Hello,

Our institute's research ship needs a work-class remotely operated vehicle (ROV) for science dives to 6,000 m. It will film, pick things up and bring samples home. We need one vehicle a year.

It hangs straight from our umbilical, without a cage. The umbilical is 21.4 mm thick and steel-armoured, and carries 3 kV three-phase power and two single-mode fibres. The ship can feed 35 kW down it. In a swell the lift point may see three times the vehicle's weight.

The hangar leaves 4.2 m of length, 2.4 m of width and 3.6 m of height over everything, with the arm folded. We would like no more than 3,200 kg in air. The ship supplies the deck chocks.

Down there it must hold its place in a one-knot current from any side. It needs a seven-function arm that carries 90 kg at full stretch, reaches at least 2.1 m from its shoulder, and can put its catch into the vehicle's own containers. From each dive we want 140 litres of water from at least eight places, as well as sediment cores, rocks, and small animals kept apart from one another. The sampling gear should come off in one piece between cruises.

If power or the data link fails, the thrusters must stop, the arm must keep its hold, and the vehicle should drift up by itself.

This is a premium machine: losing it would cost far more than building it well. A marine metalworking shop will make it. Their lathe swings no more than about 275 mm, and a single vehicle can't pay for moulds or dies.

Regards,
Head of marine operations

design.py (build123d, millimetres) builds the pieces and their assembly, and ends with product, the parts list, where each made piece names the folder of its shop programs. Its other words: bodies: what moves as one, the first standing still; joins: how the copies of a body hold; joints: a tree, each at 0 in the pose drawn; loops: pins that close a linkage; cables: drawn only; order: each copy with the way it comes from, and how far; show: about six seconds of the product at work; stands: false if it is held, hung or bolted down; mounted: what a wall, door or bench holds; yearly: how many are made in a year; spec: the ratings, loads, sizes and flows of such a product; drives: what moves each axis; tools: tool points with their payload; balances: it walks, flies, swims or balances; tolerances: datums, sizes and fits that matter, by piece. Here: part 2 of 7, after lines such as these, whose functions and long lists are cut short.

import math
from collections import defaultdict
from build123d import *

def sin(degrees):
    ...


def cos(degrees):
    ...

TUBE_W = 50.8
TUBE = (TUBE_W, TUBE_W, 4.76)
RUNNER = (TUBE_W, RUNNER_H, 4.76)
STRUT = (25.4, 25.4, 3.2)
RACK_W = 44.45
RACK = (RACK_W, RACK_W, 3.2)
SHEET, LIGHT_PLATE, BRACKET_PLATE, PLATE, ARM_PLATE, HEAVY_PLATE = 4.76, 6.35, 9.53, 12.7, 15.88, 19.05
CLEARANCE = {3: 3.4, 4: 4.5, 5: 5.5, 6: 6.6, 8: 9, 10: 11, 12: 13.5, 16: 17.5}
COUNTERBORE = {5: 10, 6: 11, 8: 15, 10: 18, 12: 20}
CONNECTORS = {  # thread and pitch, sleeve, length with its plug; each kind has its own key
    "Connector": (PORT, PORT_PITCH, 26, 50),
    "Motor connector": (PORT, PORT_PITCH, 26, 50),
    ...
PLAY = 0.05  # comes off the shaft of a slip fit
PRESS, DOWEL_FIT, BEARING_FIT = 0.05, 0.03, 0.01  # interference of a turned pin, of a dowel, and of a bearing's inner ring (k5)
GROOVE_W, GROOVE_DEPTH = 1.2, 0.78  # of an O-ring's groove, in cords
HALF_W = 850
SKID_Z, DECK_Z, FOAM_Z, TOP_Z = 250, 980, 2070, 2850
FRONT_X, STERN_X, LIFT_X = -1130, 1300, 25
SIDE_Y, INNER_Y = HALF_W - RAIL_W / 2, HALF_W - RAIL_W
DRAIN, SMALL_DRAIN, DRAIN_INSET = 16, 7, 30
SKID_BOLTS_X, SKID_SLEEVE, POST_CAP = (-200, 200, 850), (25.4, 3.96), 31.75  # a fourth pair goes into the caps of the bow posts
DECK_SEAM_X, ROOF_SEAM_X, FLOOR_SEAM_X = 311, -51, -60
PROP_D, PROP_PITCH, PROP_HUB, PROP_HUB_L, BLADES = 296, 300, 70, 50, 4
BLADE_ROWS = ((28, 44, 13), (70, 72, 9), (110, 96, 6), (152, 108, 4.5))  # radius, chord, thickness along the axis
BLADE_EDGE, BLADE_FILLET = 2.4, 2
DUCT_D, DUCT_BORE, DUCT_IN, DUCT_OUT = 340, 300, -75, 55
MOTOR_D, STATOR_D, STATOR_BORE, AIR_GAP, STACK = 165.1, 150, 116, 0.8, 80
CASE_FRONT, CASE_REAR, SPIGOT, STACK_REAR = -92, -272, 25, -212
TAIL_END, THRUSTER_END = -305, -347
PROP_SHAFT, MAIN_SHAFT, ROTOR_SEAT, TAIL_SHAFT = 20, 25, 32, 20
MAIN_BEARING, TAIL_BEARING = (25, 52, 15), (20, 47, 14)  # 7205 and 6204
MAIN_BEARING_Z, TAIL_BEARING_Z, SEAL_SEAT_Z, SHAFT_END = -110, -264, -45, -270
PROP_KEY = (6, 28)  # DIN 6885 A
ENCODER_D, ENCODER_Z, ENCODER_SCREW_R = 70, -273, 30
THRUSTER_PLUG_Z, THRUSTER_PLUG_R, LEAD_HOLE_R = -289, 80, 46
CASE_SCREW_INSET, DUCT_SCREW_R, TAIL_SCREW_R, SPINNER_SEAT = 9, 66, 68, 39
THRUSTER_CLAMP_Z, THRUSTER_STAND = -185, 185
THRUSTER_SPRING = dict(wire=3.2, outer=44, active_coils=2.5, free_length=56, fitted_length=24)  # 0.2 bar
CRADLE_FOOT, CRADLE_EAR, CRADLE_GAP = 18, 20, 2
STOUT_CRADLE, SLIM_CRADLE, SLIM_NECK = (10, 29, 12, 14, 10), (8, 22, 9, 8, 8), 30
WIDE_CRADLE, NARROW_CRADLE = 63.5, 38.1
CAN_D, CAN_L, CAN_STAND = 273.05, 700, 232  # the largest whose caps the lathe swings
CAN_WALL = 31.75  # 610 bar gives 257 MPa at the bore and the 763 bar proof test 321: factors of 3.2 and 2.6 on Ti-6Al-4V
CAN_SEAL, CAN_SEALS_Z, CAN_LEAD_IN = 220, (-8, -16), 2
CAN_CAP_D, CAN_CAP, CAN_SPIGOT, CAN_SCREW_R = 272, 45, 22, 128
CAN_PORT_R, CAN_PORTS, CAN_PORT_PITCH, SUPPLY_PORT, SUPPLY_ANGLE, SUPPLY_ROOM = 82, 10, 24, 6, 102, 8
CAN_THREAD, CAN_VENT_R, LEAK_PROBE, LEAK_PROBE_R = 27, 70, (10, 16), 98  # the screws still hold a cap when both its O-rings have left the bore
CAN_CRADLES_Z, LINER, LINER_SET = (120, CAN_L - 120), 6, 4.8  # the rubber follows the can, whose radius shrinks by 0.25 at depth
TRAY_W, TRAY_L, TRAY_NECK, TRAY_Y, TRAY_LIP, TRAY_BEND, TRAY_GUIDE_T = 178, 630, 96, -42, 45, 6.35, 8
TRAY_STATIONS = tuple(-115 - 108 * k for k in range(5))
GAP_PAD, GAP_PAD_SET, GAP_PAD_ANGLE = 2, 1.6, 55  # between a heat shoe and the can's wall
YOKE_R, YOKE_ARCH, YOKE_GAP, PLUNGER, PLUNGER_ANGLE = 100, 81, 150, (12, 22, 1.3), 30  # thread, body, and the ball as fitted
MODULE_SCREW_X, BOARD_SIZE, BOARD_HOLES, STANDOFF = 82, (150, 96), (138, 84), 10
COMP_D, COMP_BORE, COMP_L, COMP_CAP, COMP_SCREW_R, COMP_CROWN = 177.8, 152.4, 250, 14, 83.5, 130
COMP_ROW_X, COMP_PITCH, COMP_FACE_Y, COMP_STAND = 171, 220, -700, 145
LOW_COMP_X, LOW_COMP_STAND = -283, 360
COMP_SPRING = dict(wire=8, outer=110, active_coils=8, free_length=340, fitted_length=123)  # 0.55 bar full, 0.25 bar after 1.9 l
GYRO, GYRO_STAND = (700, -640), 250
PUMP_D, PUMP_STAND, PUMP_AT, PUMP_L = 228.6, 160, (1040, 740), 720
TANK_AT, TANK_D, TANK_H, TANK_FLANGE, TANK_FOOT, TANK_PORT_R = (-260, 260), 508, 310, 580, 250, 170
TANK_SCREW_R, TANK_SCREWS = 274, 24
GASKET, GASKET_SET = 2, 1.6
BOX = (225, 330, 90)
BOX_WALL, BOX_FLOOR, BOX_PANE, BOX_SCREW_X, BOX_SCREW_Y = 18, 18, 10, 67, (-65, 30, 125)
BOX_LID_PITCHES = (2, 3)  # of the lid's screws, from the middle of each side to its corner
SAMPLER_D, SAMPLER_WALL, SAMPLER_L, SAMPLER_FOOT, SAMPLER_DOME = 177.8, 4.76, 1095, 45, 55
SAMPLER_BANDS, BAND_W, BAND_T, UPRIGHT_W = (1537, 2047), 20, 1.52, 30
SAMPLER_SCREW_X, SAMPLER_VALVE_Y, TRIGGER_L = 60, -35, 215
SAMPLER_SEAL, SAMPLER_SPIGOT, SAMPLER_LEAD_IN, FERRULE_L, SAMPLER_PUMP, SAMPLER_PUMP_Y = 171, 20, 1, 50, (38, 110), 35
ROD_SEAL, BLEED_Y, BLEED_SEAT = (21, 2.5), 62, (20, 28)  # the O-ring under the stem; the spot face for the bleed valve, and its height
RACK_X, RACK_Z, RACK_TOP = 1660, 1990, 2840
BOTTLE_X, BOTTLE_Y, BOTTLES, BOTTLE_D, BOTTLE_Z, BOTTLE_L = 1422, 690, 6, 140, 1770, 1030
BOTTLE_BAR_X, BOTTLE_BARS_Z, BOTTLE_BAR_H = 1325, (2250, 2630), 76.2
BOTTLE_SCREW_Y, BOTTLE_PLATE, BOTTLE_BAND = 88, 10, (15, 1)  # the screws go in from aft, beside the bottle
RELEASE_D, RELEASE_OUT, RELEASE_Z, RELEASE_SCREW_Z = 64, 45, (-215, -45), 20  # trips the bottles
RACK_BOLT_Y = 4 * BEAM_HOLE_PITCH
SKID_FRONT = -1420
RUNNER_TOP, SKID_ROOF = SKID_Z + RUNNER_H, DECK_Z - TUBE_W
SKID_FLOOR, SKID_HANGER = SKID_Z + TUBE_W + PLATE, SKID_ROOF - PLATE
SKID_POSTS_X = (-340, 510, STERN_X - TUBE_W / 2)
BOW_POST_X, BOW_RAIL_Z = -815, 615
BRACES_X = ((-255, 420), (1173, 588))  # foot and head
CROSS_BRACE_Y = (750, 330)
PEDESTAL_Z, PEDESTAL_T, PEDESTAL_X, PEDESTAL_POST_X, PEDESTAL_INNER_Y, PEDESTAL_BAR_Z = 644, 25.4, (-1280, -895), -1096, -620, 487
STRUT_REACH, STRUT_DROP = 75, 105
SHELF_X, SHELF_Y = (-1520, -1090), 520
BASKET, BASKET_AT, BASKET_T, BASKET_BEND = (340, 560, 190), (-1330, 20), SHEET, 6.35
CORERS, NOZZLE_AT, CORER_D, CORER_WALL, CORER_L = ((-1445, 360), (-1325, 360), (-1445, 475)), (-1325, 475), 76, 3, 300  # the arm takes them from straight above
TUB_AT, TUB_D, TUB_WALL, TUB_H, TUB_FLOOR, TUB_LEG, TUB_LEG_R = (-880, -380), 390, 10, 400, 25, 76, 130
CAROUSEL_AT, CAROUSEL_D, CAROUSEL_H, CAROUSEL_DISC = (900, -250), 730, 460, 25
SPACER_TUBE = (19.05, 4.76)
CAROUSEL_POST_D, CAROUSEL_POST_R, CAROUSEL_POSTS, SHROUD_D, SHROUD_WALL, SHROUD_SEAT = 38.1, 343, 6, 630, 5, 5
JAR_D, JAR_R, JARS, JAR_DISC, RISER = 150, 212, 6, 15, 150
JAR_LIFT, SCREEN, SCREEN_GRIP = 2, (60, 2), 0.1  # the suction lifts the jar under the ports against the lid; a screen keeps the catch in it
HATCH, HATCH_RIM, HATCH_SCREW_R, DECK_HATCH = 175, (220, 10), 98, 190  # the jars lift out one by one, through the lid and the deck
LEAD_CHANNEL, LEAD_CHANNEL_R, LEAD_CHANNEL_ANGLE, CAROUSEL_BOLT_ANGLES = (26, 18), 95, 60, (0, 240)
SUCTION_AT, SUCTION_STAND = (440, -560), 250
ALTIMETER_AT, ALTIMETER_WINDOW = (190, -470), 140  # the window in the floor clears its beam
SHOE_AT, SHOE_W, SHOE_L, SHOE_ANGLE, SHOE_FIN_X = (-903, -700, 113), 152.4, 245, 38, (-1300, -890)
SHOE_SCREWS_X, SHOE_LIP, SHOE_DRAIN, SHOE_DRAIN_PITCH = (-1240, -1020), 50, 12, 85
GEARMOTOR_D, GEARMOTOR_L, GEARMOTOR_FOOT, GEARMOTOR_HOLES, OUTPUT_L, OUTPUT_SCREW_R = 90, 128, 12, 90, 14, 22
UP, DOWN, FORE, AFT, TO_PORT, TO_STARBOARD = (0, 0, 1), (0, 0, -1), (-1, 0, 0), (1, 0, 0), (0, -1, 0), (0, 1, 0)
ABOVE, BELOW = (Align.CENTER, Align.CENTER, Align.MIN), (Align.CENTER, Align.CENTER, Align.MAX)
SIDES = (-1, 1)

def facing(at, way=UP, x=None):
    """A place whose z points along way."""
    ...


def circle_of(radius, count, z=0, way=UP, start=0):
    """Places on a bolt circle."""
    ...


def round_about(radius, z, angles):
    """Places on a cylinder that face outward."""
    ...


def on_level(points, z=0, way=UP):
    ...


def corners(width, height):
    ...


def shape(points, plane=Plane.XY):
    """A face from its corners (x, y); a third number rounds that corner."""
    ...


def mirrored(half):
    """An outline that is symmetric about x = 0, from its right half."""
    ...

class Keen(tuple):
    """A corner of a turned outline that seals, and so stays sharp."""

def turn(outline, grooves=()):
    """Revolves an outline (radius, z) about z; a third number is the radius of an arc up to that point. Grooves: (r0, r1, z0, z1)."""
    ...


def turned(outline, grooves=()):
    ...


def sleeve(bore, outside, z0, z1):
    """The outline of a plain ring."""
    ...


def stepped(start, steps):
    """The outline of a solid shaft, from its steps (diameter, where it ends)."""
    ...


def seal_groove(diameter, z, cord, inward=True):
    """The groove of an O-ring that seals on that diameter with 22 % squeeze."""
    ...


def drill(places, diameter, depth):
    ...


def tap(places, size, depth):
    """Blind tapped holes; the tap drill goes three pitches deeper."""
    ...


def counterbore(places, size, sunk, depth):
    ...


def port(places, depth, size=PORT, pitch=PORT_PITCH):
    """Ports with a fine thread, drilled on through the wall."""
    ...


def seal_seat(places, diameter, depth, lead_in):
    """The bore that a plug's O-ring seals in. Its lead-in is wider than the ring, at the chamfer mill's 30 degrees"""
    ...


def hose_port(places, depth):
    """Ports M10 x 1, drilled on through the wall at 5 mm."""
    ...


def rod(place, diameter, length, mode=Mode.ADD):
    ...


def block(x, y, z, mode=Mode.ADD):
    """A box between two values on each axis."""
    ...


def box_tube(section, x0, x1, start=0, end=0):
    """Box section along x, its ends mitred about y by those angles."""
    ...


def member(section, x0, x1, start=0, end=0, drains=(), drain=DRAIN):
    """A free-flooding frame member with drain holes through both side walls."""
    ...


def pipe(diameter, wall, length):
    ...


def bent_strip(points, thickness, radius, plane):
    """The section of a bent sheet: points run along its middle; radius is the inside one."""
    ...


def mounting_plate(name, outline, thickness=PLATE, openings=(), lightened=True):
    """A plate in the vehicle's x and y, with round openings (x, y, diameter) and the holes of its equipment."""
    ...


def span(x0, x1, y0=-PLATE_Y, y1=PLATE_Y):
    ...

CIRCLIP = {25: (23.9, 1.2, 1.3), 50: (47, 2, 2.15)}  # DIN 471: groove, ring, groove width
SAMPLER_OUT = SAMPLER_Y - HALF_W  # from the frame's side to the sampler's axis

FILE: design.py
def make_sampler_shelf():
    """About the sampler's axis; -y is outboard."""
    half = SAMPLER_D / 2 + 16
    with BuildPart() as shelf:
        extrude(shape(span(-half, half, -SAMPLER_D / 2 - 4, SAMPLER_OUT - UPRIGHT_W)), amount=BRACKET_PLATE)
        drill(on_level([(side * SAMPLER_SCREW_X, 0) for side in SIDES], BRACKET_PLATE), CLEARANCE[10], BRACKET_PLATE)
        drill(on_level([(0, SAMPLER_VALVE_Y), (0, SAMPLER_PUMP_Y)], BRACKET_PLATE), 50, BRACKET_PLATE)
    return shelf.part


def make_sampler_seat():
    half = SAMPLER_D / 2 - BRACKET_PLATE
    with BuildPart() as seat:
        block((-half, half), (55, SAMPLER_OUT), (0, BRACKET_PLATE))
        drill(on_level([(0, 0)], BRACKET_PLATE), SAMPLER_D + 0.4, BRACKET_PLATE)
    return seat.part


BAND_LEG = SAMPLER_OUT - 3


def make_sampler_band():
    inner, outer = SAMPLER_D / 2, SAMPLER_D / 2 + BAND_T
    with BuildPart() as band:
        with BuildSketch():
            for radius, mode in ((outer, Mode.ADD), (inner, Mode.SUBTRACT)):
                Circle(radius, mode=mode)
                Rectangle(2 * radius, BAND_LEG, align=(Align.CENTER, Align.MIN), mode=mode)
        extrude(amount=BAND_W / 2, both=True)
        drill([facing((outer, SAMPLER_OUT - UPRIGHT_W / 2, 0), AFT)], CLEARANCE[6], 2 * outer)
    return band.part


def make_sampler_tube():
    return pipe(SAMPLER_D, SAMPLER_WALL, SAMPLER_L - 2 * FERRULE_L)


SAMPLER_FERRULE = [(SAMPLER_SEAL / 2 + SAMPLER_LEAD_IN, 0), (SAMPLER_D / 2, 0), (SAMPLER_D / 2, FERRULE_L), (SAMPLER_D / 2 - SAMPLER_WALL, FERRULE_L),
                   (SAMPLER_D / 2 - SAMPLER_WALL, SAMPLER_SPIGOT + 2), (SAMPLER_SEAL / 2, SAMPLER_SPIGOT + 2), (SAMPLER_SEAL / 2, 2 * SAMPLER_LEAD_IN)]


def make_sampler_ferrule():
    """The turned seat for a plug's O-ring; it is butt-welded to the tube and dressed flush"""
    return turned(SAMPLER_FERRULE)


PLUG_R, PLUG_RIM = SAMPLER_SEAL / 2 - 2 * PLAY, 88.4
SAMPLER_BASE = ([(0, 0), (78, 0), (PLUG_RIM, 18), (PLUG_RIM, SAMPLER_FOOT), (PLUG_R, SAMPLER_FOOT), (PLUG_R, SAMPLER_FOOT + SAMPLER_SPIGOT), (0, SAMPLER_FOOT + SAMPLER_SPIGOT)],
                [seal_groove(SAMPLER_SEAL, SAMPLER_FOOT + SAMPLER_SPIGOT / 2, 4)])
ROD_SEAL_R, ROD_SEAL_Z = ROD_SEAL[0] / 2 + ROD_SEAL[1], SAMPLER_DOME - GROOVE_DEPTH * ROD_SEAL[1]
SAMPLER_TOP = ([(8.5, -SAMPLER_SPIGOT), (PLUG_R, -SAMPLER_SPIGOT), (PLUG_R, 0), (PLUG_RIM, 0), (PLUG_RIM, 8), (26, SAMPLER_DOME, -110), Keen((ROD_SEAL_R, SAMPLER_DOME)), (ROD_SEAL_R, ROD_SEAL_Z), (8.5, ROD_SEAL_Z)],
               [seal_groove(SAMPLER_SEAL, -SAMPLER_SPIGOT / 2, 4)])
SAMPLER_VENT, SAMPLER_BLEED = facing((0, SAMPLER_PUMP_Y, -SAMPLER_SPIGOT), DOWN), Pos(0, BLEED_Y, BLEED_SEAT[1])
TRIGGER = [(0, 0), (17, 0), (17, 40), (9, 52), (9, 110), (15, 116), (15, 170), (6, 176), (6, TRIGGER_L - 18), (12, TRIGGER_L - 12), (12, TRIGGER_L), (0, TRIGGER_L)]
TIE_ROD_FOOT = SAMPLER_FOOT - 4
TIE_ROD_L = 1180


def make_sampler_base():
    with BuildPart() as base:
        turn(*SAMPLER_BASE)
        tap(on_level([(0, 0)], SAMPLER_FOOT + SAMPLER_SPIGOT), 16, 26)
        tap(on_level([(side * SAMPLER_SCREW_X, 0) for side in SIDES], 0, DOWN), 10, 20)
        port(on_level([(0, SAMPLER_VALVE_Y), (0, SAMPLER_PUMP_Y)], 0, DOWN), SAMPLER_FOOT + SAMPLER_SPIGOT)
    return base.part


def make_sampler_dome():
    with BuildPart() as dome:
        turn(*SAMPLER_TOP)
        port([SAMPLER_VENT], SAMPLER_DOME + SAMPLER_SPIGOT)
        rod(SAMPLER_BLEED, BLEED_SEAT[0], SAMPLER_DOME, Mode.SUBTRACT)
        hose_port([SAMPLER_BLEED], BLEED_SEAT[1] + SAMPLER_SPIGOT)
    return dome.part


def make_sampler_stem():
    """The tie rod's nut, drawn out into a stem with a hole for a carrying strop."""
    with BuildPart() as stem:
        turn(TRIGGER)
        tap(on_level([(0, 0)], 0, DOWN), 16, 32)
        drill(round_about(15, 143, [0]), 8.5, 30)
    return stem.part


RACK_Y = HALF_W - RACK_W  # inner face of the rack's posts


def make_rack_post():
    return member(RACK, 0, RACK_TOP - RACK_Z)


def make_rack_side_rail():
    return member(RACK, STERN_X + RACK_W, RACK_X - RACK_W, drains=((STERN_X + RACK_X) / 2,), drain=SMALL_DRAIN)


def make_rack_rail():
    return member(RACK, -RACK_Y, RACK_Y, drains=(-700, 700), drain=SMALL_DRAIN)


BOTTLES_Y = [BOTTLE_Y * (2 * k / (BOTTLES - 1) - 1) for k in range(BOTTLES)]


def make_bottle_bar():
    with BuildPart() as bar:
        Box(2 * RACK_Y, BOTTLE_BAR_H, PLATE)
        drill(on_level([point for side in SIDES for point in ((0, side * RELEASE_SCREW_Z), *((y + side * BOTTLE_SCREW_Y, 0) for y in BOTTLES_Y))], PLATE / 2), 8, PLATE)
    return bar.part


def make_rack_tab():
    with BuildPart() as tab:
        extrude(shape([(-22, -16, 8), (RACK_Y - RACK_BOLT_Y, -16), (RACK_Y - RACK_BOLT_Y, 16), (-22, 16, 8)]), amount=BRACKET_PLATE)
        drill(on_level([(0, 0)], BRACKET_PLATE), CLEARANCE[12], BRACKET_PLATE)
    return tab.part


# ================================================================ Skid

SKID_DRAIN = 10
SKID_RISE = SKID_ROOF - RUNNER_TOP


def make_skid_runner():
    return member(RUNNER, SKID_FRONT, STERN_X, drains=(-600, -40, 900), drain=SKID_DRAIN)


def make_skid_top_rail():
    with BuildPart() as rail:
        box_tube(TUBE, SKID_POSTS_X[0] - TUBE_W / 2, STERN_X)
        drill(on_level([(x, 0) for x in SKID_BOLTS_X], TUBE_W / 2), SKID_SLEEVE[0], TUBE_W)
    return rail.part


def skid_tube(length):
    return member(TUBE, 0, length, drains=(25, length - 25), drain=SKID_DRAIN)


def make_skid_post():
    return skid_tube(SKID_RISE)


def make_bow_post():
    return skid_tube(DECK_Z - POST_CAP - RUNNER_TOP)


def make_bow_post_cap():
    with BuildPart() as cap:
        Box(TUBE_W, TUBE_W, POST_CAP, align=BELOW)
        drill(on_level([(0, 0)]), 16, POST_CAP)
    return cap.part


def make_bow_rail():
    return skid_tube(SKID_POSTS_X[0] - BOW_POST_X - TUBE_W)


def brace(run, rise):
    """A diagonal between two level faces."""
    length, lean = math.hypot(run, rise), math.degrees(math.atan2(abs(run), rise))
    return member(TUBE, 0, length, -lean, -lean, drains=(50, length / 2, length - 50), drain=SKID_DRAIN)


def make_fore_brace():
    return brace(BRACES_X[0][1] - BRACES_X[0][0], SKID_RISE)


def make_aft_brace():
    return brace(BRACES_X[1][1] - BRACES_X[1][0], SKID_RISE)


def make_cross_brace():
    return brace(CROSS_BRACE_Y[0] - CROSS_BRACE_Y[1], SKID_HANGER - SKID_FLOOR)


def make_skid_cross_tube():
    with BuildPart() as tube:
        box_tube(TUBE, -INNER_Y, INNER_Y)
        drill(on_level([(x, 0) for x in (-700, 0, 700)], TUBE_W / 2), CLEARANCE[12], TUBE_W)
    return tube.part


def make_fore_floor_plate():
    return mounting_plate("Fore floor plate", span(SKID_FRONT, FLOOR_SEAM_X - 1), openings=[(SKID_POSTS_X[0], side * CROSS_BRACE_Y[0], DRAIN) for side in SIDES] + [(x, PEDESTAL_INNER_Y, DRAIN) for x in INNER_POSTS_X])


DOPPLER_AT = (230, 420)


def make_aft_floor_plate():
    return mounting_plate("Aft floor plate", span(FLOOR_SEAM_X + 1, STERN_X), openings=[(*DOPPLER_AT, 190), (*ALTIMETER_AT, ALTIMETER_WINDOW)])


def make_hanger_plate():
    return mounting_plate("Hanger plate", span(SKID_POSTS_X[0] - 50, 620, -620, 620), openings=[(SKID_POSTS_X[0], side * CROSS_BRACE_Y[1], DRAIN) for side in SIDES])


INNER_POSTS_X, PEDESTAL_BEAM_X = (PEDESTAL_POST_X, BOW_POST_X), (SKID_FRONT + TUBE_W, BOW_POST_X - TUBE_W / 2)


def make_pedestal_post():
    return skid_tube(PEDESTAL_Z - RUNNER_TOP)


def make_pedestal_inner_post():
    return skid_tube(PEDESTAL_Z - SKID_FLOOR)


def make_pedestal_bar():
    return skid_tube(BOW_POST_X - PEDESTAL_POST_X - TUBE_W)


STRUT_LEAN = math.degrees(math.atan2(STRUT_REACH, STRUT_DROP))


def make_pedestal_strut():
    length = math.hypot(STRUT_REACH, STRUT_DROP)
    return member(STRUT, 0, length, start=90 - STRUT_LEAN, end=-STRUT_LEAN, drains=(DRAIN_INSET, length - DRAIN_INSET), drain=SMALL_DRAIN)


def make_pedestal_beam():
    return skid_tube(PEDESTAL_BEAM_X[1] - PEDESTAL_BEAM_X[0])


def make_pedestal_plate():
    (front, rear), tail, inner = PEDESTAL_X, BOW_POST_X + TUBE_W / 2 + 8, PEDESTAL_INNER_Y + TUBE_W / 2 + 8
    outline = [(front, -HALF_W, 6), (rear, -HALF_W, 6), (rear, -INNER_Y, 12), (tail, -INNER_Y, 4), (tail, inner, 6), (front, inner, 6)]
    return mounting_plate("Pedestal plate", outline, PEDESTAL_T, lightened=False)


def make_shelf_rail():
    return member(RUNNER, SHELF_X[0], SHELF_X[1])


def make_shelf_front():
    return member(RUNNER, TUBE_W / 2 - SHELF_Y, SHELF_Y - TUBE_W / 2, drains=(0,), drain=SKID_DRAIN)


def make_shelf_grating():
    return mounting_plate("Shelf grating", span(SHELF_X[0] + 8, SHELF_X[1] - 8, -SHELF_Y - 15, SHELF_Y + 15), BRACKET_PLATE)


def make_shoe_box():
    """It floods and drains through the three holes in each fin."""
    return member((SHOE_W, SHOE_W, SHEET), 0, SHOE_L)


SHOE_DROP = SKID_Z + TUBE_W - SHOE_AT[2]  # from the box's axis up to the floor plate
SHOE_BEND = 6.35


def shoe_fin_outline(top):
    """x runs aft and y up from the box's axis."""
    reach = (SHOE_W + 12) / math.sqrt(2)
    left, low, right = ((reach * cos(a + SHOE_ANGLE), reach * sin(a + SHOE_ANGLE), 6) for a in (135, 225, 315))
    front, rear = (x - SHOE_AT[0] for x in SHOE_FIN_X)
    return [(front, top), (front, SKID_Z - SHOE_AT[2]), (left[0] + 6, left[1] - 6), low, right, (rear, reach + 6), (rear, top)]


def make_shoe_fin():
    """Closes the box's end; its lip turns toward -z and lies under the floor plate. On deck the skid stands on chocks, clear of it."""
    front, rear = (x - SHOE_AT[0] for x in SHOE_FIN_X)
    root = SHOE_DROP - SHEET - SHOE_BEND
    lip = [(root - 10, SHEET / 2), (SHOE_DROP - SHEET / 2, SHEET / 2), (SHOE_DROP - SHEET / 2, -SHOE_LIP)]
    with BuildPart() as fin:
        extrude(shape(shoe_fin_outline(root)), amount=SHEET)
        extrude(bent_strip(lip, SHEET, SHOE_BEND, Plane.YZ.offset(front)), amount=rear - front, dir=AFT)
        drill([facing((x - SHOE_AT[0], SHOE_DROP, -SHOE_LIP + 17), TO_STARBOARD) for x in SHOE_SCREWS_X], CLEARANCE[10], SHEET)
        drill([*circle_of(SHOE_DRAIN_PITCH, 2, SHEET, start=SHOE_ANGLE + 45), facing((0, 0, SHEET))], SHOE_DRAIN, SHEET)
    return fin.part


# ---------------------------------------------------------------- Sampling gear

MESH, MESH_PITCH = 30, 40
BASKET_SCREWS = corners(260, 480)


def basket_mesh(length):
    """Centres (along, up) of the square holes in one wall of the basket."""
    count = int((length - 30) // MESH_PITCH)
    return [(MESH_PITCH * (k - (count - 1) / 2), z) for k in range(count) for z in range(40, BASKET[2] - 20, MESH_PITCH)]


def make_basket():
    """A tray folded from one sheet, with open corners."""
    inset = BASKET_T + BASKET_BEND + 1
    with BuildPart() as basket:
        for across, along, plane in ((BASKET[0], BASKET[1], Plane.XZ), (BASKET[1], BASKET[0], Plane.YZ)):
            x = (across - BASKET_T) / 2
            extrude(bent_strip([(-x, BASKET[2]), (-x, BASKET_T / 2), (x, BASKET_T / 2), (x, BASKET[2])], BASKET_T, BASKET_BEND, plane), amount=along / 2 - inset, both=True)
        for length, plane in ((BASKET[0], Plane.XZ), (BASKET[1], Plane.YZ)):
            with BuildSketch(plane):
                with Locations(*basket_mesh(length)):
                    Rectangle(MESH, MESH)
            extrude(amount=max(BASKET), both=True, mode=Mode.SUBTRACT)
        drill(on_level(BASKET_SCREWS, BASKET_T), CLEARANCE[8], BASKET_T)
    return basket.part


QUIVER_GRIP_Z = 95  # an O-ring here holds the corer against the wash of launch and descent
QUIVER = ([(4.5, 0), (44, 0), (44, 110), (CORER_D / 2 + 0.5, 110), (CORER_D / 2 + 0.5, 20), (7.5, 20), (7.5, 10), (4.5, 10)], [seal_groove(CORER_D, QUIVER_GRIP_Z, 3, inward=False)])
CORER_BORE, CORER_BEVEL, FLAP_Z, FLAP_D, FLAP_BORE, FLAP_STRETCH, FLAP_GROOVE = CORER_D - 2 * CORER_WALL, 6, 12, 68, 26, 1, 2.65
CORER_TUBE = [(CORER_BORE / 2, 0), (CORER_BORE / 2 + 0.6, 0), (CORER_D / 2, CORER_BEVEL), (CORER_D / 2, CORER_L), (CORER_BORE / 2, CORER_L)]
HANDLE_D, HANDLE_L, HANDLE_Z, CORER_TOP = 12, 100, 68, 87
CORER_HEAD = ([(0, -20), (CORER_BORE / 2 - PLAY, -20), (CORER_BORE / 2 - PLAY, 0), (CORER_D / 2, 0), (CORER_D / 2, FLAP_Z), (14, FLAP_Z), (14, CORER_TOP), (0, CORER_TOP)],
              [(CORER_D / 2, FLAP_BORE / 2, FLAP_Z, FLAP_Z + FLAP_GROOVE)])


def make_corer_quiver():
    with BuildPart() as quiver:
        turn(*QUIVER)
        drill(round_about(44, 28, [0]), 6, 8)  # lets the water out as the corer goes in
    return quiver.part


NOZZLE_L = 240
NOZZLE = [(30, 0), (CORER_D / 2, 0), (CORER_D / 2, 100), (22, 130), (22, NOZZLE_L - 45), (12.5, NOZZLE_L - 45), (12.5, NOZZLE_L), (8.75, NOZZLE_L), (8.75, 90), (15, 90), (30, 60)]


def make_suction_nozzle():
    return turned(NOZZLE)


def make_corer_tube():
    return turned(CORER_TUBE)


def make_corer_head():
    with BuildPart() as head:
        turn(*CORER_HEAD)
        drill(round_about(14, HANDLE_Z, [0]), HANDLE_D, 28)
        drill(on_level([(0, 0)], CORER_TOP), 6, CORER_TOP - HANDLE_Z)  # M6 for the set screw
        drill(circle_of(25, 3, FLAP_Z, start=90), 8, FLAP_Z + 20)
    return head.part


def make_corer_flap():
    """Lets the water out as the corer is pushed in, and holds the core by suction as it is drawn."""
    return pipe(FLAP_D, (FLAP_D - FLAP_BORE + FLAP_STRETCH) / 2, GASKET)


TUB_SPIGOT, TUB_LID_ANGLES = 16, (90, 270)


def make_tub_wall():
    """The tub floods freely and is opened on deck."""
    with BuildPart() as wall:
        add(pipe(TUB_D, TUB_WALL, TUB_H))
        drill(round_about(TUB_D / 2, TUB_H - TUB_SPIGOT / 2, TUB_LID_ANGLES), CLEARANCE[6], TUB_WALL + 1)
    return wall.part


def make_tub_floor():
    with BuildPart() as floor:
        rod(Pos(0, 0, 0), TUB_D, TUB_FLOOR)
        drill(circle_of(TUB_LEG_R, 3, TUB_FLOOR), CLEARANCE[8], TUB_FLOOR)
    return floor.part


def make_tub_lid():
    """It would float, so two screws hold it."""
    spigot = TUB_D - 2 * TUB_WALL - 1
    with BuildPart() as lid:
        rod(Pos(0, 0, 0), TUB_D, TUB_FLOOR - TUB_SPIGOT)
        rod(facing((0, 0, 0), DOWN), spigot, TUB_SPIGOT)
        drill(on_level([(0, 0)], TUB_FLOOR - TUB_SPIGOT), 50, TUB_FLOOR)  # vent and finger hole
        tap(round_about(spigot / 2, -TUB_SPIGOT / 2, TUB_LID_ANGLES), 6, 17)
    return lid.part


def make_tub_leg():
    return pipe(*SPACER_TUBE, TUB_LEG)


def make_carousel_riser():
    return pipe(*SPACER_TUBE, RISER)


SHROUD_PLAY = 6  # takes the cast tube as it is sold; the lid clamps it endways
SHROUD_GROOVE = (SHROUD_D - 2 * SHROUD_WALL - SHROUD_PLAY, SHROUD_D + SHROUD_PLAY)


def carousel_disc():
    """Base or lid: the shroud's groove lies in the face at z = 0, the disc below it."""
    rod(Pos(0, 0, -CAROUSEL_DISC), CAROUSEL_D, CAROUSEL_DISC)
    with BuildSketch() as groove:
        Circle(SHROUD_GROOVE[1] / 2)
        Circle(SHROUD_GROOVE[0] / 2, mode=Mode.SUBTRACT)
    extrude(groove.sketch, amount=-SHROUD_SEAT, mode=Mode.SUBTRACT)
    drill(circle_of(CAROUSEL_POST_R, CAROUSEL_POSTS, start=30), CLEARANCE[10], CAROUSEL_DISC)


CAROUSEL_BOLTS = [at for angle in CAROUSEL_BOLT_ANGLES for at in circle_of(CAROUSEL_POST_R, 1, start=angle)]
POST_SCREW_SUNK = 11


def make_carousel_base():
    """Two screws hold it to the floor; for overhaul the carousel slides out at the stern."""
    with BuildPart() as base:
        carousel_disc()
        drill(circle_of(CAROUSEL_POST_R, CAROUSEL_POSTS, -CAROUSEL_DISC, DOWN, 30), COUNTERBORE[10], POST_SCREW_SUNK)
        drill(CAROUSEL_BOLTS, CLEARANCE[10], CAROUSEL_DISC)
        drill(on_level(corners(GEARMOTOR_HOLES, GEARMOTOR_HOLES)), 8, CAROUSEL_DISC)
        with BuildSketch():
            with PolarLocations(LEAD_CHANNEL_R + CAROUSEL_D / 4, 1, LEAD_CHANNEL_ANGLE):
                SlotOverall(CAROUSEL_D / 2, LEAD_CHANNEL[0])  # the motor's lead leaves under the shroud
        extrude(amount=-LEAD_CHANNEL[1], mode=Mode.SUBTRACT)
    return base.part


LID_PORTS, HATCH_SCREWS = [(side * 34, -JAR_R) for side in SIDES], [(0, side * HATCH_SCREW_R) for side in SIDES]


def make_carousel_lid():
    with BuildPart() as lid:
        carousel_disc()
        drill(on_level(LID_PORTS), 24, CAROUSEL_DISC)  # M24 for the suction and nozzle hoses
        drill(on_level(LID_PORTS[:1]), SCREEN[0] - SCREEN_GRIP, SCREEN[1])
        drill(on_level([(JAR_R, 0)]), HATCH, CAROUSEL_DISC)
        drill(on_level([(JAR_R + x, y) for x, y in HATCH_SCREWS]), 8, CAROUSEL_DISC)
    return lid.part


def make_jar_hatch():
    """Its spigot ends flush with the lid's underside, so that the jars pass."""
    diameter, thickness = HATCH_RIM
    with BuildPart() as hatch:
        rod(Pos(0, 0, 0), diameter, thickness)
        rod(facing((0, 0, 0), DOWN), HATCH - 1, CAROUSEL_DISC)
        drill(on_level([(0, 0)], thickness), 30, thickness + CAROUSEL_DISC)  # finger hole
        drill(on_level(HATCH_SCREWS, thickness), CLEARANCE[8], thickness)
    return hatch.part


def make_carousel_post():
    with BuildPart() as post:
        rod(Pos(0, 0, 0), CAROUSEL_POST_D, CAROUSEL_H)
        tap([facing((0, 0, 0), DOWN), facing((0, 0, CAROUSEL_H))], 10, 26)
    return post.part


def make_carousel_shroud():
    return pipe(SHROUD_D, SHROUD_WALL, CAROUSEL_H + 2 * SHROUD_SEAT)


def make_jar_disc():
    with BuildPart() as disc:
        rod(Pos(0, 0, 0), SHROUD_D - 22, JAR_DISC)
        drill(circle_of(JAR_R, JARS, JAR_DISC, start=30), JAR_D + 1, JAR_DISC)
        drill(circle_of(OUTPUT_SCREW_R, 4, JAR_DISC, start=45), CLEARANCE[6], JAR_DISC)
    return disc.part


# ================================================================ Cradles: the axis of what they hold is z, the foot lies toward -y


def cradle_feet(diameter, width):
    """The foot's screws: (across, along the axis)."""
    return [(side * (diameter / 2 + 54), z) for side in SIDES for z in ((-17, 17) if width == WIDE_CRADLE else (0,))]


def cradle_build(diameter):
    return SLIM_CRADLE if diameter == MOTOR_D else STOUT_CRADLE


def cradle_ears(diameter, y):
    return [facing((side * (diameter / 2 + cradle_build(diameter)[1]), y, 0), TO_STARBOARD) for side in SIDES]


def cradle_ring(diameter, ear):
    """The band round what is held, with ears of that height above and below its middle."""
    r, (_, off, rim, wall, blend) = diameter / 2, cradle_build(diameter)
    with BuildSketch() as ring:
        Circle(r + wall)
        Rectangle(2 * (r + off + rim), 2 * ear)
        fillet(ring.vertices().filter_by(lambda v: v.Y and abs(v.X) < r + off), blend)
    return ring.sketch


def cradle(diameter, stand, width):
    r, foot, (screw, *_, blend) = diameter / 2, CRADLE_FOOT - stand, cradle_build(diameter)
    neck_y = max(-r - 22, foot + 24)
    with BuildPart() as saddle:
        with BuildSketch() as section:
            if cradle_build(diameter) is SLIM_CRADLE:
                add(cradle_ring(diameter, 26))
                add(shape(mirrored([(r + 67, -stand), (r + 67, foot, 3), (SLIM_NECK / 2, foot, 20), (SLIM_NECK / 2, 0)])))
                fillet(section.vertices().filter_by(lambda v: abs(abs(v.X) - SLIM_NECK / 2) < 0.01 and -r - 20 < v.Y < 0), blend)
                with Locations((0, -CRADLE_GAP / 2)):
                    Rectangle(4 * r, 2 * r, align=(Align.CENTER, Align.MIN), mode=Mode.SUBTRACT)
            else:
                add(shape(mirrored([(r + 67, -stand), (r + 67, foot, 3), (0.6 * r + 8, foot, 10), (0.6 * r + 8, neck_y, 10), (r + 41, -36, 8), (r + 41, -CRADLE_GAP / 2, 3)])))
                if stand - r > 95:
                    with Locations((0, (foot - r - 18) / 2)):
                        RectangleRounded(1.2 * r - 16, -foot - r - 18, 12, mode=Mode.SUBTRACT)
            Circle(r, mode=Mode.SUBTRACT)
        extrude(amount=width / 2, both=True)
        tap(cradle_ears(diameter, -CRADLE_GAP / 2), screw, 2 * screw + 2)
        drill([facing((x, foot, z), TO_STARBOARD) for x, z in cradle_feet(diameter, width)], CLEARANCE[10], CRADLE_FOOT)
    return saddle.part

def cradle_cap(diameter, width):
    r, ear = diameter / 2, CRADLE_GAP / 2 + CRADLE_EAR
    with BuildPart() as cap:
        with BuildSketch():
            add(cradle_ring(diameter, ear))
            Circle(r, mode=Mode.SUBTRACT)
            with Locations((0, CRADLE_GAP / 2)):
                Rectangle(4 * r, 2 * r, align=(Align.CENTER, Align.MAX), mode=Mode.SUBTRACT)
        extrude(amount=width / 2, both=True)
        drill(cradle_ears(diameter, ear), CLEARANCE[cradle_build(diameter)[0]], CRADLE_EAR)
    return cap.part


CRADLES = {  # diameter, stand, width, its cap
    "Thruster cradle": (MOTOR_D, THRUSTER_STAND, WIDE_CRADLE, "Thruster cradle cap"),
    "Gyro cradle": (MOTOR_D, GYRO_STAND, WIDE_CRADLE, "Thruster cradle cap"),
    "Compensator cradle": (COMP_D, COMP_STAND, WIDE_CRADLE, "Compensator cradle cap"),
    "Tall cradle": (COMP_D, LOW_COMP_STAND, WIDE_CRADLE, "Compensator cradle cap"),
    "Suction cradle": (COMP_D, SUCTION_STAND, WIDE_CRADLE, "Compensator cradle cap"),
    "Can cradle": (CAN_D + 2 * LINER_SET, CAN_STAND, NARROW_CRADLE, "Can cradle cap"),
    "Pump cradle": (PUMP_D, PUMP_STAND, NARROW_CRADLE, "Pump cradle cap"),
}


def make_thruster_cradle():
    return cradle(*CRADLES["Thruster cradle"][:3])


def make_gyro_cradle():
    return cradle(*CRADLES["Gyro cradle"][:3])


def make_compensator_cradle():
    return cradle(*CRADLES["Compensator cradle"][:3])


def make_tall_cradle():
    return cradle(*CRADLES["Tall cradle"][:3])


def make_suction_cradle():
    return cradle(*CRADLES["Suction cradle"][:3])


def make_can_cradle():
    return cradle(*CRADLES["Can cradle"][:3])


def make_pump_cradle():
    return cradle(*CRADLES["Pump cradle"][:3])


def make_thruster_cradle_cap():
    return cradle_cap(MOTOR_D, WIDE_CRADLE)


def make_compensator_cradle_cap():
    return cradle_cap(COMP_D, WIDE_CRADLE)


def make_can_cradle_cap():
    return cradle_cap(CAN_D + 2 * LINER_SET, NARROW_CRADLE)


def make_pump_cradle_cap():
    return cradle_cap(PUMP_D, NARROW_CRADLE)


# ================================================================ Thruster: oil-filled, direct drive

CASE_BORE, BODY_R = STATOR_D + PLAY, 82
SPIGOT_R = (STATOR_D - PLAY) / 2
MOUTH_R, MOUTH_L, MOUTH_CONE = 76.2, 13, 3  # the case's mouths are wider than the O-rings as far as the screw holes, and then lead them in
MAIN_BEARING_END = MAIN_BEARING_Z + 2 * MAIN_BEARING[2]
CASE_SCREWS_Z = (CASE_FRONT - CASE_SCREW_INSET, CASE_REAR + CASE_SCREW_INSET)
CASE_SEALS_Z = (CASE_FRONT - SPIGOT + 6, CASE_REAR + SPIGOT - 6)
CASE_SCREW_ANGLES, COUNTERSINK = (60, 180, 300), 11.8  # ISO 10642 M5
CONE_NOSE = -PROP_HUB_L / 2 - 2
TAIL_SEAT_Z = TAIL_BEARING_Z - 1  # the thrust bearings alone set the shaft endways
THRUSTER_FILL, THRUSTER_EARTH = round_about(BODY_R, THRUSTER_PLUG_Z, [120]), circle_of(43, 1, ENCODER_Z, DOWN, 45)

THRUSTER_CASE = [(MOUTH_R, CASE_REAR), (MOTOR_D / 2, CASE_REAR), (MOTOR_D / 2, CASE_FRONT), (MOUTH_R, CASE_FRONT), (MOUTH_R, CASE_FRONT - MOUTH_L), (CASE_BORE / 2, CASE_FRONT - MOUTH_L - MOUTH_CONE),
                 (CASE_BORE / 2, STACK_REAR), (72, STACK_REAR), (72, CASE_REAR + SPIGOT + 1), (CASE_BORE / 2, CASE_REAR + SPIGOT + 1), (CASE_BORE / 2, CASE_REAR + MOUTH_L + MOUTH_CONE), (MOUTH_R, CASE_REAR + MOUTH_L)]
COLLAR_R, COLLAR_L = MOUTH_R - PLAY, MOUTH_L - 0.5
OUTPUT_CONE = ([(MAIN_BEARING[1] / 2, CASE_FRONT - SPIGOT), (SPIGOT_R, CASE_FRONT - SPIGOT), (SPIGOT_R, CASE_FRONT - COLLAR_L), (COLLAR_R, CASE_FRONT - COLLAR_L), (COLLAR_R, CASE_FRONT),
                (BODY_R, CASE_FRONT), (BODY_R, DUCT_IN - 5), (78, DUCT_IN), (55, DUCT_IN),
                (55, -56), (PROP_HUB / 2 + 1, CONE_NOSE), (13.5, CONE_NOSE), (13.5, SEAL_SEAT_Z + 8), (20, SEAL_SEAT_Z + 8), (20, SEAL_SEAT_Z), (23, SEAL_SEAT_Z), (23, MAIN_BEARING_END),
                (MAIN_BEARING[1] / 2, MAIN_BEARING_END)],
               [seal_groove(CASE_BORE, CASE_SEALS_Z[0], 3), (MAIN_BEARING[1] / 2, 27.5, MAIN_BEARING_Z - 2.15, MAIN_BEARING_Z)])
TAIL_HOUSING = ([(55, TAIL_END), (BODY_R, TAIL_END), (BODY_R, CASE_REAR), (COLLAR_R, CASE_REAR), (COLLAR_R, CASE_REAR + COLLAR_L), (SPIGOT_R, CASE_REAR + COLLAR_L),
                 (SPIGOT_R, CASE_REAR + SPIGOT), (TAIL_BEARING[1] / 2, CASE_REAR + SPIGOT),
                 (TAIL_BEARING[1] / 2, TAIL_SEAT_Z), (21, TAIL_SEAT_Z), (21, ENCODER_Z), (55, ENCODER_Z)], [seal_groove(CASE_BORE, CASE_SEALS_Z[1], 3)])
SPRING_SEAT_Z = THRUSTER_END + 9
TAIL_CAP = [(4, THRUSTER_END), (34, THRUSTER_END), (BODY_R, TAIL_END - 6, -62), (BODY_R, TAIL_END), (61, TAIL_END), (61, TAIL_END - 1.2), (52, TAIL_END - 1.2), (52, TAIL_END - 22),
            (22.4, TAIL_END - 22), (22.4, SPRING_SEAT_Z), (4, SPRING_SEAT_Z)]
SHAFT_NOSE = PROP_HUB_L / 2 - 3
SHAFT_STEPS = (  # from the tail: diameter, and where it ends
    (TAIL_SHAFT + BEARING_FIT, TAIL_BEARING_Z + TAIL_BEARING[2]), (26, STACK_REAR - 2), (ROTOR_SEAT - 0.03, STACK_REAR + STACK), (37, -122), (31, MAIN_BEARING_Z),
    (MAIN_SHAFT + BEARING_FIT, -PROP_HUB_L / 2), (PROP_SHAFT - 0.02, SHAFT_NOSE))
THRUSTER_SHAFT = (stepped(SHAFT_END, SHAFT_STEPS), [((MAIN_SHAFT + BEARING_FIT) / 2, CIRCLIP[25][0] / 2, MAIN_BEARING_END, MAIN_BEARING_END + CIRCLIP[25][2])])
SPINNER = [(4.5, PROP_HUB_L / 2), (PROP_HUB / 2, PROP_HUB_L / 2), (PROP_HUB / 2, PROP_HUB_L / 2 + 7), (13, 58, -60), (7.5, 58), (7.5, SPINNER_SEAT), (4.5, SPINNER_SEAT)]
PROP_HUB_OUTLINE = sleeve(PROP_SHAFT, PROP_HUB, -PROP_HUB_L / 2, PROP_HUB_L / 2)
KEY_SEAT, KEYWAY_TO = PROP_SHAFT / 2 - 3.5, PROP_SHAFT / 2 + 2.8


def make_thruster_case():
    with BuildPart() as case:
        turn(THRUSTER_CASE)
        for z in CASE_SCREWS_Z:
            places = round_about(MOTOR_D / 2, z, CASE_SCREW_ANGLES)
            drill(places, CLEARANCE[5], 10)
            with Locations(*places):
                Cone(0, COUNTERSINK / 2, COUNTERSINK / 2, align=BELOW, mode=Mode.SUBTRACT)
    return case.part


def make_output_cone():
    with BuildPart() as cone:
        turn(*OUTPUT_CONE)
        tap(round_about(COLLAR_R, CASE_SCREWS_Z[0], CASE_SCREW_ANGLES), 5, 12)
        tap(circle_of(DUCT_SCREW_R, 3, DUCT_IN), 6, 12)
    return cone.part


def make_tail_housing():
    with BuildPart() as tail:
        turn(*TAIL_HOUSING)
        tap(round_about(COLLAR_R, CASE_SCREWS_Z[1], CASE_SCREW_ANGLES), 5, 12)
        tap(circle_of(TAIL_SCREW_R, 3, TAIL_END, DOWN, 60), 5, 12)
        tap(circle_of(ENCODER_SCREW_R, 2, ENCODER_Z, DOWN, 90), 3, 8)
        drill(circle_of(LEAD_HOLE_R, 2, CASE_REAR + SPIGOT), 14, SPIGOT + 2)  # motor leads and oil
        block((THRUSTER_PLUG_R, BODY_R + 1), (-25, 25), (TAIL_END, CASE_REAR), Mode.SUBTRACT)
        port(round_about(THRUSTER_PLUG_R, THRUSTER_PLUG_Z, [0]), 28)
        hose_port(THRUSTER_FILL, 28)
        tap(THRUSTER_EARTH, 6, 12)
    return tail.part


def make_tail_cap():
    with BuildPart() as cap:
        turn(TAIL_CAP)
        counterbore(circle_of(TAIL_SCREW_R, 3, THRUSTER_END, DOWN, 60), 5, TAIL_END - 10 - THRUSTER_END, TAIL_END - THRUSTER_END)
    return cap.part


def make_thruster_shaft():
    with BuildPart() as shaft:
        turn(*THRUSTER_SHAFT)
        tap(on_level([(0, 0)], SHAFT_NOSE), 8, 16)
        drill(on_level([(0, 0)], SHAFT_END, DOWN), 6.1, 3)  # the encoder's magnet, 1.8 from its chip
        with BuildSketch(Plane.YZ.offset(KEY_SEAT)):
            SlotOverall(PROP_KEY[1], PROP_KEY[0], rotation=90)
        extrude(amount=PROP_KEY[0], mode=Mode.SUBTRACT)
    return shaft.part


def chord_end(radius, chord):
    """Of a chord that is set at the helix angle of that radius."""
    angle = math.degrees(math.atan2(PROP_PITCH, 2 * math.pi * radius))
    return chord / 2 * cos(angle), chord / 2 * sin(angle)


def blade_section(radius, chord, thickness):
    """A lens in the plane x = radius."""
    (y, z), edge = chord_end(radius, chord), BLADE_EDGE / 2
    with BuildSketch(Plane.YZ.offset(radius)) as section:
        with BuildLine():
            for side in SIDES:
                Spline((-y, -z + side * edge), (0, side * thickness / 2), (y, z + side * edge))
                Line((side * y, side * z - edge), (side * y, side * z + edge))
        make_face()
    return section.sketch.faces()[0]


def propeller_casting():
    with BuildPart() as blade:
        loft([blade_section(*row) for row in BLADE_ROWS])
        Cylinder(PROP_D / 2, PROP_HUB_L, mode=Mode.INTERSECT)
    with PolarLocations(0, BLADES):
        add(blade.part)
    turn(PROP_HUB_OUTLINE)
    fillet([edge for edge in edges() if all(abs(math.hypot(p.X, p.Y) - PROP_HUB / 2) < 0.01 and abs(p.Z) < PROP_HUB_L / 2 - 2 for p in (edge @ 0, edge @ 0.5, edge @ 1))], BLADE_FILLET)


def make_propeller():
    with BuildPart() as propeller:
        propeller_casting()
        block((0, KEYWAY_TO), (-PROP_KEY[0] / 2, PROP_KEY[0] / 2), (-PROP_HUB_L, PROP_HUB_L), Mode.SUBTRACT)
    return propeller.part


def make_spinner():
    return turned(SPINNER)


DUCT_RING_H = 15


def make_duct():
    """A Kort nozzle on three struts, with a ring that sits on the output cone."""
    r, bore = DUCT_D / 2, DUCT_BORE / 2
    with BuildPart() as duct:
        turn([(r - 8, DUCT_IN, -90), (r - 2, DUCT_IN), (r, DUCT_IN + 4), (bore + 9, DUCT_OUT), (bore + 4, DUCT_OUT), (bore, 22), (bore, -32)])
        turn(sleeve(110.6, 154, DUCT_IN, DUCT_IN + DUCT_RING_H))
        with PolarLocations(0, 3, 60):
            add(extrude(shape([(70, DUCT_IN), (r - 5, DUCT_IN), (bore + 6, -36), (70, DUCT_IN + DUCT_RING_H - 1)], Plane.XZ), amount=5, both=True, mode=Mode.PRIVATE))
        drill(circle_of(DUCT_SCREW_R, 3, DUCT_IN + DUCT_RING_H), CLEARANCE[6], DUCT_RING_H)
    return duct.part


def coil_spring(wire, outer, fitted_length, **_):
    return pipe(outer, wire, fitted_length)


def make_thruster_spring():
    return coil_spring(**THRUSTER_SPRING)


BOARD_T, ENCODER_PADS_X, TERMINALS_Y = 2, 15, -32
ENCODER_HOLES = [(0, side * ENCODER_SCREW_R) for side in SIDES]


def make_encoder_board():
    with BuildPart() as board:
        rod(Pos(0, 0, 0), ENCODER_D, BOARD_T)
        drill(on_level(ENCODER_HOLES, BOARD_T), 3.2, BOARD_T)
    return board.part


# ================================================================ Pressure cans: z runs toward the connector cap, and -y is down

CAN_LID = ([(0, -CAN_SPIGOT), (CAN_SEAL / 2 - PLAY, -CAN_SPIGOT), (CAN_SEAL / 2 - PLAY, 0), (CAN_CAP_D / 2, 0), (CAN_CAP_D / 2, CAN_CAP), (0, CAN_CAP)], [seal_groove(CAN_SEAL, z, 4) for z in CAN_SEALS_Z])
CAN_BORE = CAN_D - 2 * CAN_WALL
CAN_PORT_PLACES = {k: Rot(0, 0, SUPPLY_ANGLE + CAN_PORT_PITCH * (k - SUPPLY_PORT) + SUPPLY_ROOM * ((k > SUPPLY_PORT) - (k < SUPPLY_PORT))) * Pos(CAN_PORT_R, 0, CAN_CAP) for k in range(1, CAN_PORTS + 1)}
CAN_EARTH = on_level([(0, 25)], -CAN_SPIGOT, DOWN)
# The relief valve lets out what pressure a leak has left; through it the closed can is pumped down to test its seals, and bled before it is opened.
CAN_VENT, CAN_LEAK_PROBE = Pos(0, -CAN_VENT_R, CAN_CAP), facing((0, -LEAK_PROBE_R, -CAN_SPIGOT), DOWN)
TRAY_SCREWS = [(x, TRAY_Y + TRAY_LIP - 12) for x in (-30, 30)]


def make_can_tube():
    with BuildPart() as tube:
        add(pipe(CAN_D, CAN_WALL, CAN_L))
        for z, way in ((0, DOWN), (CAN_L, UP)):
            seal_seat([facing((0, 0, z), way)], CAN_SEAL, CAN_SPIGOT + 2, CAN_LEAD_IN)
            tap(circle_of(CAN_SCREW_R, 6, z, way), 8, CAN_THREAD)
    return tube.part


def make_can_liner():
    return pipe(CAN_D + 2 * LINER, LINER, NARROW_CRADLE)


def can_cap():
    turn(*CAN_LID)
    drill(circle_of(CAN_SCREW_R, 6, CAN_CAP), CLEARANCE[8], CAN_CAP)


def make_blank_cap():
    with BuildPart() as cap:
        can_cap()
    return cap.part


def make_connector_cap():
    with BuildPart() as cap:
        can_cap()
        port([CAN_VENT, *(at for k, at in CAN_PORT_PLACES.items() if k != SUPPLY_PORT)], CAN_CAP + CAN_SPIGOT)
        port([CAN_PORT_PLACES[SUPPLY_PORT]], CAN_CAP + CAN_SPIGOT, *CONNECTORS["Power connector"][:2])
        tap([*on_level(TRAY_SCREWS, -CAN_SPIGOT, DOWN), *CAN_EARTH], 6, 14)
        tap([CAN_LEAK_PROBE], 4, 8)
    return cap.part


def tray_outline(z0, z1):
    """The tray's floor between its two necks: (across, along)."""
    return mirrored([(TRAY_NECK / 2, z0), (TRAY_NECK / 2, z0 - 20), (TRAY_W / 2, z0 - 45), (TRAY_W / 2, z1 + 10), (TRAY_NECK / 2, z1 + 4), (TRAY_NECK / 2, z1)])


TRAY_HOLES = [(x, z + dz, d) for z in TRAY_STATIONS for x, dz, d in (*((x, dz, 3) for x, dz in corners(*BOARD_HOLES)), *((side * MODULE_SCREW_X, 0, CLEARANCE[4]) for side in SIDES))]
YOKES_Z = [(a + b) / 2 for a, b in zip(TRAY_STATIONS, TRAY_STATIONS[1:])]
TRAY_HOLES += [(side * MODULE_SCREW_X, z, CLEARANCE[4]) for z in YOKES_Z for side in SIDES]


def make_can_tray():
    """Hangs from the connector cap's inner face at z = 0; its top lies at y = TRAY_Y."""
    y, turn_up = TRAY_Y - SHEET / 2, SHEET + TRAY_BEND
    lips = [(TRAY_Y + TRAY_LIP, -SHEET / 2), (y, -SHEET / 2), (y, SHEET / 2 - TRAY_L), (TRAY_Y + TRAY_LIP, SHEET / 2 - TRAY_L)]
    with BuildPart() as tray:
        extrude(bent_strip(lips, SHEET, TRAY_BEND, Plane.YZ), amount=TRAY_NECK / 2, both=True)
        extrude(shape(tray_outline(-turn_up, turn_up + 6 - TRAY_L), Plane.XZ.offset(-TRAY_Y)), amount=SHEET)
        drill(on_level(TRAY_SCREWS), CLEARANCE[6], SHEET)
        drill(on_level(TRAY_SCREWS, -TRAY_L, DOWN), CLEARANCE[6], SHEET)
        for size in (3, CLEARANCE[4]):
            drill([facing((x, TRAY_Y, z), TO_STARBOARD) for x, z, d in TRAY_HOLES if d == size], size, SHEET)
    return tray.part


SHOE_R = CAN_BORE / 2 - GAP_PAD_SET


def make_heat_shoe():
    """Leads the heat of a module from the tray to the bottom of the can, on which it rests; the module's screws go into it."""
    top = TRAY_Y - SHEET
    with BuildPart() as shoe:
        with BuildSketch():
            Circle(SHOE_R)
            with Locations((0, top)):
                Rectangle(TRAY_W, SHOE_R, align=(Align.CENTER, Align.MAX), mode=Mode.INTERSECT)
        extrude(amount=WIDE_CRADLE / 2, both=True)
        tap([facing((side * MODULE_SCREW_X, top, 0), TO_STARBOARD) for side in SIDES], 4, 10)
    return shoe.part


def make_gap_pad():
    reach = 2 * SHOE_R
    with BuildPart() as pad:
        with BuildSketch():
            Circle(SHOE_R + GAP_PAD)
            Circle(SHOE_R, mode=Mode.SUBTRACT)
            add(shape(mirrored([(0, 0), (reach * sin(GAP_PAD_ANGLE), -reach * cos(GAP_PAD_ANGLE))])), mode=Mode.INTERSECT)
        extrude(amount=WIDE_CRADLE / 2, both=True)
    return pad.part


def plunger_places(radius):
    return round_about(radius, 0, [90 + side * PLUNGER_ANGLE for side in SIDES])


def make_tray_yoke():
    """Arches over the wiring between two modules. Its spring plungers roll along the top of the can, and press the shoes on its bottom."""
    with BuildPart() as yoke:
        with BuildSketch():
            Circle(YOKE_R)
            with Locations((0, TRAY_Y)):
                Rectangle(2 * YOKE_R, YOKE_R, align=(Align.CENTER, Align.MAX), mode=Mode.SUBTRACT)
            with BuildSketch(mode=Mode.SUBTRACT):
                Circle(YOKE_ARCH)
                Rectangle(YOKE_R * 2, YOKE_R, align=(Align.CENTER, Align.MAX))
                Rectangle(YOKE_GAP, 2 * YOKE_R, mode=Mode.INTERSECT)
        extrude(amount=HEAVY_PLATE / 2, both=True)
        tap([facing((side * MODULE_SCREW_X, TRAY_Y, 0), TO_PORT) for side in SIDES], 4, 13)
        drill(plunger_places(YOKE_R), PLUNGER[0], YOKE_R - YOKE_ARCH + 1)
    return yoke.part


def make_tray_guide():
    """Keeps the tray's end off the wall on the way in, and then hangs clear of it."""
    with BuildPart() as disc:
        rod(Pos(0, 0, 0), CAN_BORE - 6, TRAY_GUIDE_T)
        drill(on_level(TRAY_SCREWS, TRAY_GUIDE_T), CLEARANCE[6], TRAY_GUIDE_T)
        drill(on_level([(0, 55)], TRAY_GUIDE_T), 70, TRAY_GUIDE_T)
    return disc.part


def make_output_board():
    with BuildPart() as board:
        Box(*BOARD_SIZE, BOARD_T, align=ABOVE)
        drill(on_level(corners(*BOARD_HOLES), BOARD_T), 3.2, BOARD_T)
    return board.part


# ================================================================ Compensators: the oil lies under the cap at +z, and the sea comes in through the other

COMP_SHELL = [(COMP_BORE / 2, 0), (COMP_D / 2, 0), (COMP_D / 2, COMP_L), (79, COMP_L), (79, COMP_L - 1.2), (COMP_BORE / 2, COMP_L - 1.2)]
COMP_SEAT_R, COMP_SEAT = COMP_SPRING["outer"] / 2 + 0.4, 3
COMP_LID = [(0, COMP_SEAT), (COMP_SEAT_R, COMP_SEAT), (COMP_SEAT_R, 0), (88, 0), (88, COMP_CAP), (74, COMP_CAP), (70, COMP_CAP + 10), (46, COMP_CAP + 10), (42, COMP_CAP + 22), (0, COMP_CAP + 22)]
COMP_PISTON = [(COMP_SEAT_R, COMP_CROWN - 70), (68, COMP_CROWN - 70), (68, COMP_CROWN), (0, COMP_CROWN), *((r, COMP_SPRING["fitted_length"] - COMP_SEAT) for r in (0, COMP_SEAT_R))]


def make_compensator_shell():
    with BuildPart() as shell:
        turn(COMP_SHELL)
        tap([*circle_of(COMP_SCREW_R, 4, 0, DOWN, 45), *circle_of(COMP_SCREW_R, 4, COMP_L, UP, 45)], 5, 13)
    return shell.part


def make_compensator_cap():
    with BuildPart() as cap:
        turn(COMP_LID)
        drill(circle_of(COMP_SCREW_R, 4, COMP_CAP, start=45), CLEARANCE[5], COMP_CAP)
        port(on_level([(0, 0)], COMP_CAP + 22), COMP_CAP + 22)
    return cap.part


def make_compensator_piston():
    return turned(COMP_PISTON)


def make_compensator_spring():
    return coil_spring(**COMP_SPRING)


# ================================================================ Transformer tank and junction boxes, all filled with oil

TANK_BORE = TANK_D - 2 * BRACKET_PLATE
TANK_PORTS = circle_of(TANK_PORT_R, 4, BRACKET_PLATE, start=125)
TANK_FITTINGS = ("Inlet connector", "Oil fitting", "Hybrid connector", "Power connector")
TRANSFORMER_FEET, TANK_EARTH, TANK_FILL = circle_of(222, 4, 0), circle_of(222, 1, HEAVY_PLATE, start=135), circle_of(222, 1, BRACKET_PLATE, start=80)
TANK_RELIEF, TANK_BOND = circle_of(222, 1, BRACKET_PLATE, start=260), facing((TANK_FOOT, TANK_FOOT - 55, HEAVY_PLATE), UP, AFT)


def make_tank_floor():
    with BuildPart() as floor:
        with BuildSketch():
            RectangleRounded(2 * TANK_FOOT + 50, 2 * TANK_FOOT + 50, 25)
        extrude(amount=HEAVY_PLATE)
        drill(on_level(corners(2 * TANK_FOOT, 2 * TANK_FOOT), HEAVY_PLATE), CLEARANCE[12], HEAVY_PLATE)
        tap([Pos(0, 0, HEAVY_PLATE) * at for at in TRANSFORMER_FEET], 8, 11)
        tap(TANK_EARTH, 6, 12)
        drill([TANK_BOND], 8, HEAVY_PLATE)
    return floor.part


def make_tank_wall():
    return pipe(TANK_D, BRACKET_PLATE, TANK_H)


def tank_ring(thickness, holes, bore=TANK_BORE):
    rod(Pos(0, 0, 0), TANK_FLANGE, thickness)
    drill(circle_of(TANK_SCREW_R, TANK_SCREWS, thickness, start=15), holes, thickness)
    if bore:
        drill(on_level([(0, 0)], thickness), bore, thickness)


def make_tank_flange():
    with BuildPart() as flange:
        tank_ring(PLATE, 8)
    return flange.part


def make_tank_gasket():
    with BuildPart() as gasket:
        tank_ring(GASKET, CLEARANCE[8])
    return gasket.part


def make_tank_lid():
    with BuildPart() as lid:
        tank_ring(BRACKET_PLATE, CLEARANCE[8], bore=0)
        for at, fitting in zip(TANK_PORTS, TANK_FITTINGS):
            port([at], BRACKET_PLATE, *CONNECTORS.get(fitting, ())[:2])
        port(TANK_RELIEF, BRACKET_PLATE)
        drill(TANK_FILL, 10, BRACKET_PLATE)  # M10 x 1
    return lid.part


BOX_LID_GRID = [[k / count for k in range(-count, count + 1)] for count in BOX_LID_PITCHES]
BOX_LID_SCREWS = [(a * (BOX[0] - BOX_WALL) / 2, b * (BOX[1] - BOX_WALL) / 2) for a in BOX_LID_GRID[0] for b in BOX_LID_GRID[1] if 1 in (abs(a), abs(b))]
BOX_PORTS = [*(facing((BOX[0] / 2, y, 48), AFT) for y in (-125, -75, -25, 25)), *(facing((x, -BOX[1] / 2, 48), TO_PORT) for x in (-72, -37, 50))]
BOX_FILL = [facing((75, BOX[1] / 2, 48), TO_STARBOARD)]
TERMINAL_SCREWS = [(-20, side * 110) for side in SIDES]
